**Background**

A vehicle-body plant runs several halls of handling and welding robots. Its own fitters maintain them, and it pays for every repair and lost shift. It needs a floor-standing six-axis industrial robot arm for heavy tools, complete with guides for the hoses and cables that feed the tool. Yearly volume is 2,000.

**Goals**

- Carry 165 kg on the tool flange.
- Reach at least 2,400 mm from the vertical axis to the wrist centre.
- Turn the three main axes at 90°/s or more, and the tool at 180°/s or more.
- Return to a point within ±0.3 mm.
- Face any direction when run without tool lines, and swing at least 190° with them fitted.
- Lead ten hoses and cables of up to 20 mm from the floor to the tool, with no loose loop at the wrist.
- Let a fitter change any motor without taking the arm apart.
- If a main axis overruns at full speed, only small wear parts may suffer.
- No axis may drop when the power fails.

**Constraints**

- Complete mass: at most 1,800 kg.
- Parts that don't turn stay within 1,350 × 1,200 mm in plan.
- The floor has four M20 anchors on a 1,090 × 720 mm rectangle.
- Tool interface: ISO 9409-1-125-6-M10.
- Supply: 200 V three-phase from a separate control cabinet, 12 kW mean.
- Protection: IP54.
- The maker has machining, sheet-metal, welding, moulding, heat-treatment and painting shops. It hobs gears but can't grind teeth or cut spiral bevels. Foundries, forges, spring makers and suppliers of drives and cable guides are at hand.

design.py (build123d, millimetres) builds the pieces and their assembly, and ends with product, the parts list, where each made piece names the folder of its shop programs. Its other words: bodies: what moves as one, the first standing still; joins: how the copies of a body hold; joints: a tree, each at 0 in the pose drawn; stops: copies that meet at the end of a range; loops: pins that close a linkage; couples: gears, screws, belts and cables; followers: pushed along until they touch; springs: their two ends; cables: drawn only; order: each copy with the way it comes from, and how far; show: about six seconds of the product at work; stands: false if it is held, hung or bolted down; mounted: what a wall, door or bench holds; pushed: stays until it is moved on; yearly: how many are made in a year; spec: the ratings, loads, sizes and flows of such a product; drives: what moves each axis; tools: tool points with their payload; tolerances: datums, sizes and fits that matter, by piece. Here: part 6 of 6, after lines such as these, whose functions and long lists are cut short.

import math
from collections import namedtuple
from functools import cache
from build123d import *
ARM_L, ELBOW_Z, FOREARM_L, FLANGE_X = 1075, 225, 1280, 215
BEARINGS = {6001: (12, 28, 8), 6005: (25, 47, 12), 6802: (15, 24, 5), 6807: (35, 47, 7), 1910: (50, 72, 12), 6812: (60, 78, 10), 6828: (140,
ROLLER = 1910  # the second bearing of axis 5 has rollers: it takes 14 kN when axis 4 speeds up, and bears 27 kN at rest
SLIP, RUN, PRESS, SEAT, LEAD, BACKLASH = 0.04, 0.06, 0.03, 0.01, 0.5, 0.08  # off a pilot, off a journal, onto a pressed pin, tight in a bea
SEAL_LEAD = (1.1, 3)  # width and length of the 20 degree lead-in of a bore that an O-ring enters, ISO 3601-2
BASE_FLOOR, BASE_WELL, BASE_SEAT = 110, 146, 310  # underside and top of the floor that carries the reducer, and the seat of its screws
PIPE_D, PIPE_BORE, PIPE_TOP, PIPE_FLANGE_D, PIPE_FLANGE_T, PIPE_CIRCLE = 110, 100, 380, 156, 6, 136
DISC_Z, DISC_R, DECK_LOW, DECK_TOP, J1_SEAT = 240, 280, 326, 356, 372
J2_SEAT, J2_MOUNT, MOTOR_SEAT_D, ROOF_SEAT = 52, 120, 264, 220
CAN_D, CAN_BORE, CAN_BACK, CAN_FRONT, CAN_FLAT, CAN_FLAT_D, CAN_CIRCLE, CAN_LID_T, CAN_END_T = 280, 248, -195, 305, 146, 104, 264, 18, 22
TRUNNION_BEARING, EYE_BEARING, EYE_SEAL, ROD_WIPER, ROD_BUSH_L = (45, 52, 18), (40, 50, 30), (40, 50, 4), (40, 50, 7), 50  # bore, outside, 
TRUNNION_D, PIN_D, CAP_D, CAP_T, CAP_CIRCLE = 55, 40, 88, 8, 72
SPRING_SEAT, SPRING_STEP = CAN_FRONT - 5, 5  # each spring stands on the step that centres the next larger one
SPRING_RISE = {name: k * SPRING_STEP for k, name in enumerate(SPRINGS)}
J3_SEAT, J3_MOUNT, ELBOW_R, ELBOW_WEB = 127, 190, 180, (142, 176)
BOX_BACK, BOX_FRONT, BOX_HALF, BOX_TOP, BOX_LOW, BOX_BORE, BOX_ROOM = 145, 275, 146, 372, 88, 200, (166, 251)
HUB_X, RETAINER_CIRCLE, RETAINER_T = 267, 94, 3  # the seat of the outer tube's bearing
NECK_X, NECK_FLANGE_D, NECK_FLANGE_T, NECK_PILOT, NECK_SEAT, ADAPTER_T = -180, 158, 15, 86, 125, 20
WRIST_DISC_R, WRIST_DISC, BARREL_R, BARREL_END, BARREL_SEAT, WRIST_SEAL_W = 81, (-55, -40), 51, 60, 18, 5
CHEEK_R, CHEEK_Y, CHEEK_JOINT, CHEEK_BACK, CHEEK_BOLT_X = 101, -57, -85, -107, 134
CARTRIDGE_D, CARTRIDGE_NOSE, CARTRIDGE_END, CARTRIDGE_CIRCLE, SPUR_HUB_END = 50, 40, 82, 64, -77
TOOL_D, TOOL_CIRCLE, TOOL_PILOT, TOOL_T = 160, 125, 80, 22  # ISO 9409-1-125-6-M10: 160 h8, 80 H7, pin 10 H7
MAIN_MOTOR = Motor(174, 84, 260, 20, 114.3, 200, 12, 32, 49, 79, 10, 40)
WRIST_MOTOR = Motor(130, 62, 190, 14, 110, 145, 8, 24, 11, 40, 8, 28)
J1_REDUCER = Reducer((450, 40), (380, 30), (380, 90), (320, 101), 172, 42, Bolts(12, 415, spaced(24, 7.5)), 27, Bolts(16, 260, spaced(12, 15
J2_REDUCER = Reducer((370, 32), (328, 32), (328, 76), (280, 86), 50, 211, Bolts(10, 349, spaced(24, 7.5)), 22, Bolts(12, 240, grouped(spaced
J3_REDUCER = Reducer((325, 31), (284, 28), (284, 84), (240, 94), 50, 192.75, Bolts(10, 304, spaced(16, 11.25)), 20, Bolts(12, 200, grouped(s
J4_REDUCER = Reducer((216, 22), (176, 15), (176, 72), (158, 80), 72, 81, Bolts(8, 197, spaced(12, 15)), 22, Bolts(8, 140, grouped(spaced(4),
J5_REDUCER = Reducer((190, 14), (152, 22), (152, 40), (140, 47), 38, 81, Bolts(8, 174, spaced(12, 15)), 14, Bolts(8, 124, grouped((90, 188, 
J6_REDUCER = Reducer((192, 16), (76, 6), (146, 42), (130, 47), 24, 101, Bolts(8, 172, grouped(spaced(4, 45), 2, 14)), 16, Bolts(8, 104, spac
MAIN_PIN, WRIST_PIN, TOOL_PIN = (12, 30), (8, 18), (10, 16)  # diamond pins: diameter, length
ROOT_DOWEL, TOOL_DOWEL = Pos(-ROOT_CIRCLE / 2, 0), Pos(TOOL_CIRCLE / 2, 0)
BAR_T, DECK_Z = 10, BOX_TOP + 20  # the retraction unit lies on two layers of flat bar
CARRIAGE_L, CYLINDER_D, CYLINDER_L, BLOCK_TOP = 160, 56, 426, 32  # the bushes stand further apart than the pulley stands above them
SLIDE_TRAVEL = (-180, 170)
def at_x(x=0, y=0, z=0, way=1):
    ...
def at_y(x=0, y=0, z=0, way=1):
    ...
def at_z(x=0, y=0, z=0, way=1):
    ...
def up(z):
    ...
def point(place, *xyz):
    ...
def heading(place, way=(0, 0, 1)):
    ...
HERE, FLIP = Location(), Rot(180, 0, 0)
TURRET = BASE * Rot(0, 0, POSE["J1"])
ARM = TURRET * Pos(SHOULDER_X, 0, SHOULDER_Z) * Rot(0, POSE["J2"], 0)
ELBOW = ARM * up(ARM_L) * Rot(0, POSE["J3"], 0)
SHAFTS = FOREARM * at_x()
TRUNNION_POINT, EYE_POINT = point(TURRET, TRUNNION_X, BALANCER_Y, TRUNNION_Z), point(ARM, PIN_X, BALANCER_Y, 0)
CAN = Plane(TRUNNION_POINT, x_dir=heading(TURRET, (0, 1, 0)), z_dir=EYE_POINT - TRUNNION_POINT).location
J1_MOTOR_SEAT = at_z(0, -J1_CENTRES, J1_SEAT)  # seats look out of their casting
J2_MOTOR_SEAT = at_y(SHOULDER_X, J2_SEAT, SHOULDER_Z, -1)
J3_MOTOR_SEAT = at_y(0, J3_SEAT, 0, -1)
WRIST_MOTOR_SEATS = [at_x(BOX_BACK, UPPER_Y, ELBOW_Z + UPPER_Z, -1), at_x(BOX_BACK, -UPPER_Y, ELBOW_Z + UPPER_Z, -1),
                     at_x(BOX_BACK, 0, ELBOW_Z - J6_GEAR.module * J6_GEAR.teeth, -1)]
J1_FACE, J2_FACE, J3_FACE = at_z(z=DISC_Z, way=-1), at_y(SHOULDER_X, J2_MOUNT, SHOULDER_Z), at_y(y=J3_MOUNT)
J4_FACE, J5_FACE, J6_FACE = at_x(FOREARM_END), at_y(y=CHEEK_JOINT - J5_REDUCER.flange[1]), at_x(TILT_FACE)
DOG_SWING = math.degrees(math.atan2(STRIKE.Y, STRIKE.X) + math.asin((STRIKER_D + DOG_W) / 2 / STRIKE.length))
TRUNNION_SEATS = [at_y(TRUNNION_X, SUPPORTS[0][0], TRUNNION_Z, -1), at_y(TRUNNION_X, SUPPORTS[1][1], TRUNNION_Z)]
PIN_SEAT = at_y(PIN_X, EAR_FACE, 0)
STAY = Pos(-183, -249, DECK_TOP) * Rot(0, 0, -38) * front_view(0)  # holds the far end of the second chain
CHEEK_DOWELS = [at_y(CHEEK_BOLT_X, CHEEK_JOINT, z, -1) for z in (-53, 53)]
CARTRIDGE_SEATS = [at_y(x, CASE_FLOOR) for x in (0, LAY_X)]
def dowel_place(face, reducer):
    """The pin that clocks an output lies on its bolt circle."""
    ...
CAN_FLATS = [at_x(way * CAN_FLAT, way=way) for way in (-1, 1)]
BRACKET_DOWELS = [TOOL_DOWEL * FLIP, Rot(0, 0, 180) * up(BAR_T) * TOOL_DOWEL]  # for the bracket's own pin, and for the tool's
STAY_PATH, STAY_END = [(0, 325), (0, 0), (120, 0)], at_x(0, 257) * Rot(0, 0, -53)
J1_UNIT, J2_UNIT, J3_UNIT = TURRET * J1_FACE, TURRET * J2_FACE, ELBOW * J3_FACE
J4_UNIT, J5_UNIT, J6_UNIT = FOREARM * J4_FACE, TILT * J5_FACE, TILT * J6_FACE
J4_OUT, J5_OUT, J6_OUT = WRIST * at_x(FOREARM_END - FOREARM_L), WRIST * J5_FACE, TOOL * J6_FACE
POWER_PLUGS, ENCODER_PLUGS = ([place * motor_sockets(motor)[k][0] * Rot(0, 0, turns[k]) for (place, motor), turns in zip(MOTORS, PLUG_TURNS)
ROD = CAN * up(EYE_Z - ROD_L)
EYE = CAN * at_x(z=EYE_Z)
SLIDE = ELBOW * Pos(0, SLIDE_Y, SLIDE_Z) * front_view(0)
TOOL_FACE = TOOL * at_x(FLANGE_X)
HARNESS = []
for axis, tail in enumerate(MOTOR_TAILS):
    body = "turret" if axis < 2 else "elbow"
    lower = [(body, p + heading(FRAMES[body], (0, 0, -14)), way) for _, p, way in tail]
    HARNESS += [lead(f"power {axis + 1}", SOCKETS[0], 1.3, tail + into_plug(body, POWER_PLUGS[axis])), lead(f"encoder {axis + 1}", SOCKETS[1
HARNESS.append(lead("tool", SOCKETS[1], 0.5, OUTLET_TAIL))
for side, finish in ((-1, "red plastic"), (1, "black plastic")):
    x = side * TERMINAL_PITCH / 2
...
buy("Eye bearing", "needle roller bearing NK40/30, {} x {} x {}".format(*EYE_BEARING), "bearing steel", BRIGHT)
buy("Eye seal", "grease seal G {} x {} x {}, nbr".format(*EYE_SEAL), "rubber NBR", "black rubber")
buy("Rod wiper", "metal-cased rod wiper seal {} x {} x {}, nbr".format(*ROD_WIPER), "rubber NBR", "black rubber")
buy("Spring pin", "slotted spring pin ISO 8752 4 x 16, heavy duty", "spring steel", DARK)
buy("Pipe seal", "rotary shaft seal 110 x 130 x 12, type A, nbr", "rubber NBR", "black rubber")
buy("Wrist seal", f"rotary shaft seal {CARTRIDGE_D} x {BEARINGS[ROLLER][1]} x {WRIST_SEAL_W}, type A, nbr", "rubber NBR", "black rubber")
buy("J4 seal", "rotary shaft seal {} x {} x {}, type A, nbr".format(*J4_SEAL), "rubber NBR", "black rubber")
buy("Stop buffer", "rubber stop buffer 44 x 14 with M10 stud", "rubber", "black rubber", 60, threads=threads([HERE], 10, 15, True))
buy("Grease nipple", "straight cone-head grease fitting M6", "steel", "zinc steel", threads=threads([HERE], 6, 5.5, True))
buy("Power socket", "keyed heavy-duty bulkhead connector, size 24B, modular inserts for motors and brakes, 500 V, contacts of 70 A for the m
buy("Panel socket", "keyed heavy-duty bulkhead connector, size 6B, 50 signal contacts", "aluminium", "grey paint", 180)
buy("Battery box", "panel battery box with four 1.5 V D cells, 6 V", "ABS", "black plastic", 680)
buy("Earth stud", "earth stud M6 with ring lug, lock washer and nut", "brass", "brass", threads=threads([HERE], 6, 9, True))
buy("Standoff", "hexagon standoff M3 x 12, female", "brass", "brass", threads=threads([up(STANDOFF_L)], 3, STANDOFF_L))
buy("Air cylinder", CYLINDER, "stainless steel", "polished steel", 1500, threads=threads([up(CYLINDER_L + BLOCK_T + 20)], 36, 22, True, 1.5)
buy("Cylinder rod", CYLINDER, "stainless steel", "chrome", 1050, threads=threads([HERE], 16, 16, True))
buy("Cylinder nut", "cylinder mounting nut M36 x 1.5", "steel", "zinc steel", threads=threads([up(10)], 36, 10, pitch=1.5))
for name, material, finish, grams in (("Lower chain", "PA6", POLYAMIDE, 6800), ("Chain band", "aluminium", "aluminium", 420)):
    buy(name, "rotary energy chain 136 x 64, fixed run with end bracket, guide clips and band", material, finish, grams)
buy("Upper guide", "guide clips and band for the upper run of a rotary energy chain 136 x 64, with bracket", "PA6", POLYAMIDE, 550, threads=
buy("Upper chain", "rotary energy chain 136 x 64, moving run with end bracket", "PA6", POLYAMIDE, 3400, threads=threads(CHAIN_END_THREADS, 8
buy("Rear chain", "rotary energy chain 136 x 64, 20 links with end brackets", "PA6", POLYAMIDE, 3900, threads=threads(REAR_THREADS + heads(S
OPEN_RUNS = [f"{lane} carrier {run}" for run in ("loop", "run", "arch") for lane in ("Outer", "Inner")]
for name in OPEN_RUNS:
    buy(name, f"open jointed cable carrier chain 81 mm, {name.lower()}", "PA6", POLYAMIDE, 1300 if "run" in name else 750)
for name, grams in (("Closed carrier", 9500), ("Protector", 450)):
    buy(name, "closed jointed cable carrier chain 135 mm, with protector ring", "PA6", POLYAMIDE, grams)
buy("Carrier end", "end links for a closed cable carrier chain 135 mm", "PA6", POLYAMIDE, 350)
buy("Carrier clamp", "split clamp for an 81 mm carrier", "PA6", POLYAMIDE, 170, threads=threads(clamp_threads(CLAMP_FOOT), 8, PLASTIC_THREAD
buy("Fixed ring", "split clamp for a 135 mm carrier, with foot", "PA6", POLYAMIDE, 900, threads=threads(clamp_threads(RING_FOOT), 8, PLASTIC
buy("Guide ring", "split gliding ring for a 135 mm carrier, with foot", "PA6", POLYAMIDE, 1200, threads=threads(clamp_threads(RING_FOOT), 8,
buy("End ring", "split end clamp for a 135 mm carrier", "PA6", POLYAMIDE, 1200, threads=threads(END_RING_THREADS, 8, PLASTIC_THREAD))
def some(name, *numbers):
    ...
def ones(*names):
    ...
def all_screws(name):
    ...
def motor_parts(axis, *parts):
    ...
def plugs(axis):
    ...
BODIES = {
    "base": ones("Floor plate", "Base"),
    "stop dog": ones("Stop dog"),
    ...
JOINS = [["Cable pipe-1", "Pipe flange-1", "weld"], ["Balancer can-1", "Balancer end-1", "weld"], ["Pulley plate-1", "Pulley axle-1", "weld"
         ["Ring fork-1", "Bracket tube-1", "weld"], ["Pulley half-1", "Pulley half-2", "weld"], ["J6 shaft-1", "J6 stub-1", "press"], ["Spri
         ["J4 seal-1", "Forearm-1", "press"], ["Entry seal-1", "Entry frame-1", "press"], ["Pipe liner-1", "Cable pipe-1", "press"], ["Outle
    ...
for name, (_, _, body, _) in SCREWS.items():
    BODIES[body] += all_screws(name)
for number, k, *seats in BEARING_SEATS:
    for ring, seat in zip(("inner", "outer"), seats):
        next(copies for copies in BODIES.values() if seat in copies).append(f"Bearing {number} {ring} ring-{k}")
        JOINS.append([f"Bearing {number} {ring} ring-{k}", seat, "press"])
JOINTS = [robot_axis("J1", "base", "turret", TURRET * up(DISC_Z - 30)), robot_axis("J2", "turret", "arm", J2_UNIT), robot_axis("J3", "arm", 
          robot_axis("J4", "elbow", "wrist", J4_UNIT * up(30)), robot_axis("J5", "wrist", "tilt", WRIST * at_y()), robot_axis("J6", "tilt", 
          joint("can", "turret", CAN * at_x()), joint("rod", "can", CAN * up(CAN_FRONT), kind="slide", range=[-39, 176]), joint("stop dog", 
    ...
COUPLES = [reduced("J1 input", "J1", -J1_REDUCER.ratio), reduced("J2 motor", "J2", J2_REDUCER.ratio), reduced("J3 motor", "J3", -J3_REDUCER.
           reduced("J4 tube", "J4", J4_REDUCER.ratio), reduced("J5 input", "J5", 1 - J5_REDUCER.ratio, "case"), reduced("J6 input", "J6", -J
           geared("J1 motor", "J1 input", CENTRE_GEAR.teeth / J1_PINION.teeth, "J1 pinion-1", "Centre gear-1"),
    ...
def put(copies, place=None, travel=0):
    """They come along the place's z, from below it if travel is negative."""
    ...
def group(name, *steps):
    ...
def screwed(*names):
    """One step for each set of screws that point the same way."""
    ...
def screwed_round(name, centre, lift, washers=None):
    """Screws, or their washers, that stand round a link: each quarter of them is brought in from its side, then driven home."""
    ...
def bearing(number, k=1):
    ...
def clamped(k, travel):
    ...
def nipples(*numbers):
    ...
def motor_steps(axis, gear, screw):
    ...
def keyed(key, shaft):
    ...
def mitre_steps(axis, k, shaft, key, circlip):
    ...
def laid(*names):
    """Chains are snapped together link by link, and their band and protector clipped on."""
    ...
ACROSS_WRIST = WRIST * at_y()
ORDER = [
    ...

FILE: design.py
    group("forearm", put("Forearm-1"), put("J4 seal-1", SHAFTS, 60), *nipples(5), put("@J4 reducer", SHAFTS, 40), *screwed("J4 case screw"), put("Guard ring-1", SHAFTS, 110), *screwed("Guard screw"),
          put("@outer tube", SHAFTS, -780), put("Bearing retainer-1", SHAFTS, -60), *screwed("Retainer screw"), put("J4 gear-1", SHAFTS, -50), put("Circlip 55-1", SHAFTS, -20),
          put("@middle tube", SHAFTS, 900), keyed("Key 6x16-3", SHAFTS), put("J5 gear-1", SHAFTS, -40), put("Circlip 32-1", SHAFTS, -20),
          put("@adapter", SHAFTS, 180), put("Adapter O-ring-1", SHAFTS, 160), put(bearing(6807, 2), SHAFTS, 60), put("Snap ring 47-1", SHAFTS, 60),
          *mitre_steps("J5", 1, SHAFTS, "Key 6x16-4", "Circlip 32-2"), put("@inner shaft", SHAFTS, 1100), put("Snap ring 24-1", SHAFTS, 40), put("Mitre spacer-1", SHAFTS, 40),
          *mitre_steps("J6", 1, SHAFTS, "Key 4x20-3", "Circlip 12-4"), keyed("Key 5x16-1", SHAFTS), put("J6 gear-1", SHAFTS, -40), put("Circlip 15-1", SHAFTS, -20),
          put("@neck", SHAFTS, 180), *screwed_round("J4 output screw", J4_OUT, 55), put("@cheek", ACROSS_WRIST, -100), *screwed("J5 output screw"), put("Tilt housing-1", ACROSS_WRIST, 220),
          put(some("Cheek dowel", 1, 2), ACROSS_WRIST, -50), *screwed("Cheek screw"), *nipples(6),
          put("@J6 reducer", J6_UNIT, 60), *screwed("J6 case screw"), put("@cartridge 1", ACROSS_WRIST, 100), put("@cartridge 2", ACROSS_WRIST, 100), *screwed("Cartridge screw"),
          put("Idler stud-1", ACROSS_WRIST, 50), put(some("Wrist spur gear", 1, 2), ACROSS_WRIST, 30), put("@idler", ACROSS_WRIST, 30), put(some("Circlip 12", 1, 2, 3), ACROSS_WRIST, 20),
          put("@cover", ACROSS_WRIST, 30), *screwed("Gear cover screw", "Wrist grease screw"), put("Tool flange-1", J6_UNIT, 30), *screwed("J6 output screw")),
    put("@forearm", SHAFTS, 150), *screwed_round("Forearm screw", SHAFTS, 60, "Forearm washer"), *screwed_round("Forearm screw", SHAFTS, 60),
    *motor_steps(3, "J3 reducer input-1", "Draw screw-3"), *screwed("J3 motor screw"),
    *motor_steps(4, "J4 pinion-1", "J4 draw screw-1"), *motor_steps(5, "J5 pinion-1", "J5 draw screw-1"), *motor_steps(6, "J6 pinion-1", "Draw screw-4"), *screwed("Wrist motor screw"),
    *[put(plugs(k + 1), plug, 20) for k, plug in enumerate(POWER_PLUGS)],
    put(ones("Arm cover", "Lower clamp bar", "Upper clamp bar") + ["Harness clamp-3"], J2_UNIT, 60), *clamped(2, 60), *screwed("Arm cover screw", "Arm harness screw", "Arm bar screw"),
    put("Upper guide-1", HERE, 140), *screwed("Post screw"), put("Turret bar-1", J2_UNIT, 40),
    {"put": ["Turret bar-2"], "path": [list(heading(TURRET, move)) for move in ((0, 4, 0), (0, 0, 40), (0, 60, 0))]}, put("Chain mast-1", J2_UNIT, -40), *screwed("Turret bar screw"),
    put(some("Carrier clamp", 1, 2), HERE, -30), put(some("Carrier clamp", 3, 4, 5, 6), ARM * at_x(), 60), *screwed("Low clamp screw", "Arm clamp screw"),
    laid("Upper chain"), laid("Rear chain"), *screwed("Chain end screw"),

    {"put": all_screws("Stay end screw"), "path": [list(heading(TURRET * STAY * STAY_END) * 45), [0, 0, 300], list(heading(TURRET, (0, -900, 0)))]},
    group("carriage", put("Carriage-1"), put(some("Carriage bush", 1, 2), SLIDE, -40), put(some("Carriage bush", 3, 4), SLIDE, 40), put(ones("Air cylinder", "Cylinder rod"), SLIDE, 30),
          put(some("Guide rod", 1, 2), SLIDE, CARRIAGE_L - SLIDE_TRAVEL[0] + 30), put("End block-1", SLIDE, -30), put("End block-2", SLIDE, 60), *screwed("Guide rod screw"), put("Cylinder nut-1", SLIDE, 30)),
    group("axle", put("Pulley plate-1"), put("Pulley axle-1", ELBOW, 20)),
    group("pulley", put("Pulley half-1"), put("Pulley half-2", ELBOW, 20), put(bearing(6005), ELBOW, -30), put(bearing(6005, 2), ELBOW, 30)),
    group("bed", put("Slide bed-1"), put(some("Bed rail", 1, 2), ELBOW, 50)),
    group("slide", put("@bed"), put(ones("Rear bar", "Middle bar", "Front bar"), ELBOW, -20), *screwed("Bed screw"), put("Tie plate-1", ELBOW, -20),
          put(some("Carrier clamp", 7, 8), ELBOW, -30), *screwed("Top clamp screw", "Tie screw"),
          put("@carriage", ELBOW, 30), put(ones("Guide ring", "Fixed ring"), ELBOW, 30), *screwed("Block screw", "Guide ring screw", "Fixed ring screw")),
    put(some("Bar spacer", 1, 2), ELBOW, 40), put("@slide", ELBOW, 60), *screwed("Rear bar screw", "Spacer screw"),
    put("@axle", ELBOW, 40), *screwed("Carriage screw"), put("@pulley", ELBOW, 160), put("Axle cap-1", ELBOW, 20), *screwed("Axle screw"),
    group("bracket", put("Tool bracket-1"), put("Bracket tube-1", TOOL_FACE, -30), put("Ring fork-1", TOOL_FACE, -30), put(ones("Bracket dowel", "Centring ring"), TOOL_FACE, -30), put("End ring-1", TOOL_FACE, -80), *screwed("End ring screw")),
    put("@bracket", TOOL_FACE, 220), *screwed("Tool screw"), *map(laid, OPEN_RUNS), laid("Closed carrier", "Protector"), laid("Carrier end"),
]


# ================================================================ tolerances and ratings
def fit(place, d, size="H7", position=0.16):
    """A pilot, seat or pin hole below a place."""
    return {"at": list(point(place, 0, 0, -2)), "d": d, "size": size, "position": position, "ra": 1.6}


def sealed_fit(place, d):
    """A bore that begins with an O-ring's lead-in."""
    return fit(place * up(-SEAL_LEAD[1]), d)


def close_fits(places, d):
    """Bored or reamed holes in the wrist's small pieces."""
    return [fit(place, d, position=0.04) for place in places]


def located(face, beside, pilot, *fits):
    """The datums are a mounting face, so far from its middle, and its pilot."""
    return {"general": "ISO 2768-mK", "datums": [list(point(face, beside, 0, 0)), pilot["at"]], "features": [pilot, *fits]}


def output_fits(seat, reducer):
    return [fit(seat * up(4), reducer.out[0]), *[fit(place, 12) for place in dowel_place(seat, reducer)]]


J1_OUTPUT_SEAT, ROOT_FACE = at_z(z=DISC_Z - J1_REDUCER.out[1]), at_x(BOX_FRONT, way=-1)
HUB_FACE, HEAD_FACE = at_y(y=J2_MOUNT + J2_REDUCER.out[1], way=-1), at_y(0, J3_MOUNT + J3_REDUCER.out[1], ARM_L, -1)
TOLERANCES = {
    "Base": located(J1_OUTPUT_SEAT, 150, *output_fits(J1_OUTPUT_SEAT, J1_REDUCER), sealed_fit(at_z(z=BASE_FLOOR, way=-1), PIPE_D)),
    "Turret": located(J1_FACE, 240, sealed_fit(J1_FACE, J1_REDUCER.pilot[0]), sealed_fit(J2_FACE, J2_REDUCER.pilot[0]), fit(at_z(z=DECK_LOW, way=-1), BEARINGS[6828][1]),
                      *[fit(seat, MAIN_MOTOR.pilot) for seat in (J1_MOTOR_SEAT, J2_MOTOR_SEAT)], *[fit(seat, TRUNNION_D) for seat in TRUNNION_SEATS]),
    "Balancer can": located(at_z(z=CAN_BACK, way=-1), 132, {**fit(HERE, CAN_BORE, "H8"), "ra": 0.4}, *[fit(flat, TRUNNION_BEARING[1]) for flat in CAN_FLATS]),
    "Lower arm": located(HUB_FACE, 133, *output_fits(HUB_FACE, J2_REDUCER), *output_fits(HEAD_FACE, J3_REDUCER), fit(PIN_SEAT, PIN_D)),
    "Elbow housing": located(J3_FACE, 150, sealed_fit(J3_FACE, J3_REDUCER.pilot[0]), fit(at_x(BOX_FRONT, 0, ELBOW_Z), BOX_BORE), fit(at_x(BOX_FRONT, 0, ELBOW_Z) * ROOT_DOWEL, 12),
                             fit(J3_MOTOR_SEAT, MAIN_MOTOR.pilot), *[fit(seat, WRIST_MOTOR.pilot) for seat in WRIST_MOTOR_SEATS]),
    "Forearm": located(ROOT_FACE, 110, fit(at_x(HUB_X, way=-1), BOX_BORE - SLIP, "h7"), fit(at_x(HUB_X, way=-1), BEARINGS[6812][1]), fit(ROOT_FACE * ROOT_DOWEL, 12), sealed_fit(J4_FACE, J4_REDUCER.pilot[0])),
    "Wrist housing": located(at_x(NECK_X, way=-1), 54, *close_fits([at_x(NECK_X + SEAL_LEAD[1], way=-1)], NECK_PILOT), *close_fits([at_y(y=WRIST_DISC[0], way=-1)], J5_REDUCER.out[0]),
                             *close_fits([at_y(y=BARREL_END)], BEARINGS[ROLLER][1])),
    "Tilt housing": located(J6_FACE, 50, fit(J6_FACE, J6_REDUCER.pilot[0]), *close_fits(CARTRIDGE_SEATS, CARTRIDGE_D), *close_fits(CHEEK_DOWELS, 8)),
    "Wrist cheek": located(at_y(y=CHEEK_JOINT, way=-1), 86, *close_fits([at_y(y=CHEEK_JOINT, way=-1)], J5_REDUCER.nose[0])),
    "Tool flange": located(HERE, 74, *close_fits([HERE], TOOL_PILOT), fit(HERE, TOOL_D, "h8", 0.04), *close_fits([TOOL_DOWEL], TOOL_PIN[0])),
    "Tool bracket": located(FLIP, 76, *close_fits([up(BAR_T)], TOOL_PILOT), *[fit(place, TOOL_PIN[0]) for place in BRACKET_DOWELS]),
    # An arbor through both bearing seats of axis 5 lines the two halves of the yoke up while their dowel holes are reamed.
    "together": [["Wrist cheek", "Tilt housing"], ["J6 shaft", "J6 stub"]],
}


def drive(axis, rated, peak, speed, **more):
    return {"joint": f"J{axis}", "by": motor_parts(axis, "stator", "rotor"), "rated": rated, "peak": peak, "speed": speed, "brake": True, **more}


product = {
    "name": "Six-axis industrial robot arm, 165 kg payload, with cable dress",
    "yearly": 2000,
    "pieces": PIECES,
    "bodies": BODIES,
    "joins": JOINS,
    # The ranges are the bare robot's. Within DRESS_TRAVEL the rotary chain's fold rolls 5.7 links toward its fixed run of 7, and 7.6 links toward its upper run of 11.
    "joints": JOINTS,
    "stops": [{"joint": "carriage", "at": SLIDE_TRAVEL[0], "between": ["Carriage-1", "End block-1"]}, {"joint": "carriage", "at": SLIDE_TRAVEL[1], "between": ["Carriage-1", "Air cylinder-1"]},
              *[{"joint": "stop dog", "at": way * DOG_SWING, "between": ["Stop dog-1", buffer]} for way, buffer in zip((-1, 1), some("Base buffer", 1, 2))]],
    "followers": [{"joint": "stop dog", "between": ["Stop dog-1", "Striker-1"], "pushed": True}],
    "loops": [{"between": ["rod", "arm"], "at": list(EYE_POINT), "axis": list(heading(EYE))}],
    "couples": COUPLES,
    "springs": [{"copy": f"{name} spring-1", "from": ["rod", list(point(ROD, 0, 0, rise))], "to": ["can", list(point(CAN, 0, 0, SPRING_SEAT - rise))]} for name, rise in SPRING_RISE.items()],
    # Rated: motor times ratio times 0.8, or the reducer's life rating if that is less. Peak: what the reducer takes in speeding up; on axis 3, what the forearm does.
    # With the payload and the forearm level, axis 3 holds 3,800 N m. The balancer gives up to 5,880 N m, and leaves axis 2 at most 4,260 N m over its whole travel.
    # Motors 2 and 3 then lift with 25 of their 30 N m.
    # Motor 6 turns with axis 4 as well as with axis 5
    "drives": [drive(1, 3900, 9800, 105), drive(2, 4400, 11000, 105), drive(3, 4600, 7800, 105),
               drive(4, 920, 2400, 130), drive(5, 920, 2000, 130, **{"with": "J4"}), drive(6, 460, 1050, 210, **{"with": "J5"})],
    "tools": [{"on": "Tool flange-1", "at": list(TOOL_FACE.position), "payload_kg": 165}],
    # Supply rails. Amplifiers, contactors and stop buttons are in the controller's cabinet, which is left out.
    #   200 V three-phase, 30 A lasting and 65 A at peak for each of motors 1 to 3: the power socket, a 17 mm cable with cores of 6 mm2 to each main power plug.
    #   200 V three-phase, 11 A lasting and 27 A at peak for each of motors 4 to 6: the power socket, a 12 mm cable with cores of 1.5 mm2 to each power plug.
    #   24 V, 1.2 A for each brake, from the cabinet's brake outputs: two more cores in the same cables. A stop cuts both rails, and the brakes close.
    #   5 V, 0.3 A, and the serial line of each encoder: the panel's signal socket, a 7 mm cable to each encoder plug.
    #   6 V, 2 mA, from the battery box through the battery board to the signal socket, and on through the encoder cables: keeps the counts.
    #   24 V, 1 A, and the tool's signals: the signal socket, a 6 mm cable to the outlet on the elbow.
    #   Protective earth: from the power socket to its own stud in the base, and a core in each power cable.
    "cables": HARNESS + SLEEVES + DRESS,
    "order": ORDER,
    "tolerances": TOLERANCES,
    "show": [{"move": {"J1": 45, "J2": 68, "J3": -62, "J5": 40}, "seconds": 1.8}, {"move": {"J1": 5, "J2": 40, "J3": -55, "J4": -30, "J6": 30}, "seconds": 1.6},
             {"move": {"J1": 20, "J2": 25, "J3": -30, "J4": 0, "J6": -20}, "seconds": 1.2}, {"move": {"J6": 0}, "seconds": 0.3}, {"move": {"J1": 0, "J2": 0, "J3": 0, "J5": 0}, "seconds": 1.2}],
    "stands": False,
    "mounted": ["Floor plate-1"],
    # Mass: 1,210 kg of robot, and an estimate of 280 kg for the plate and 90 kg for the dress.
    "spec": {"grams": 1580000, "volts": 200, "watts": 12000, "ip": 54, "mates": [["Tool flange-1", "PCD 125"]]},
}
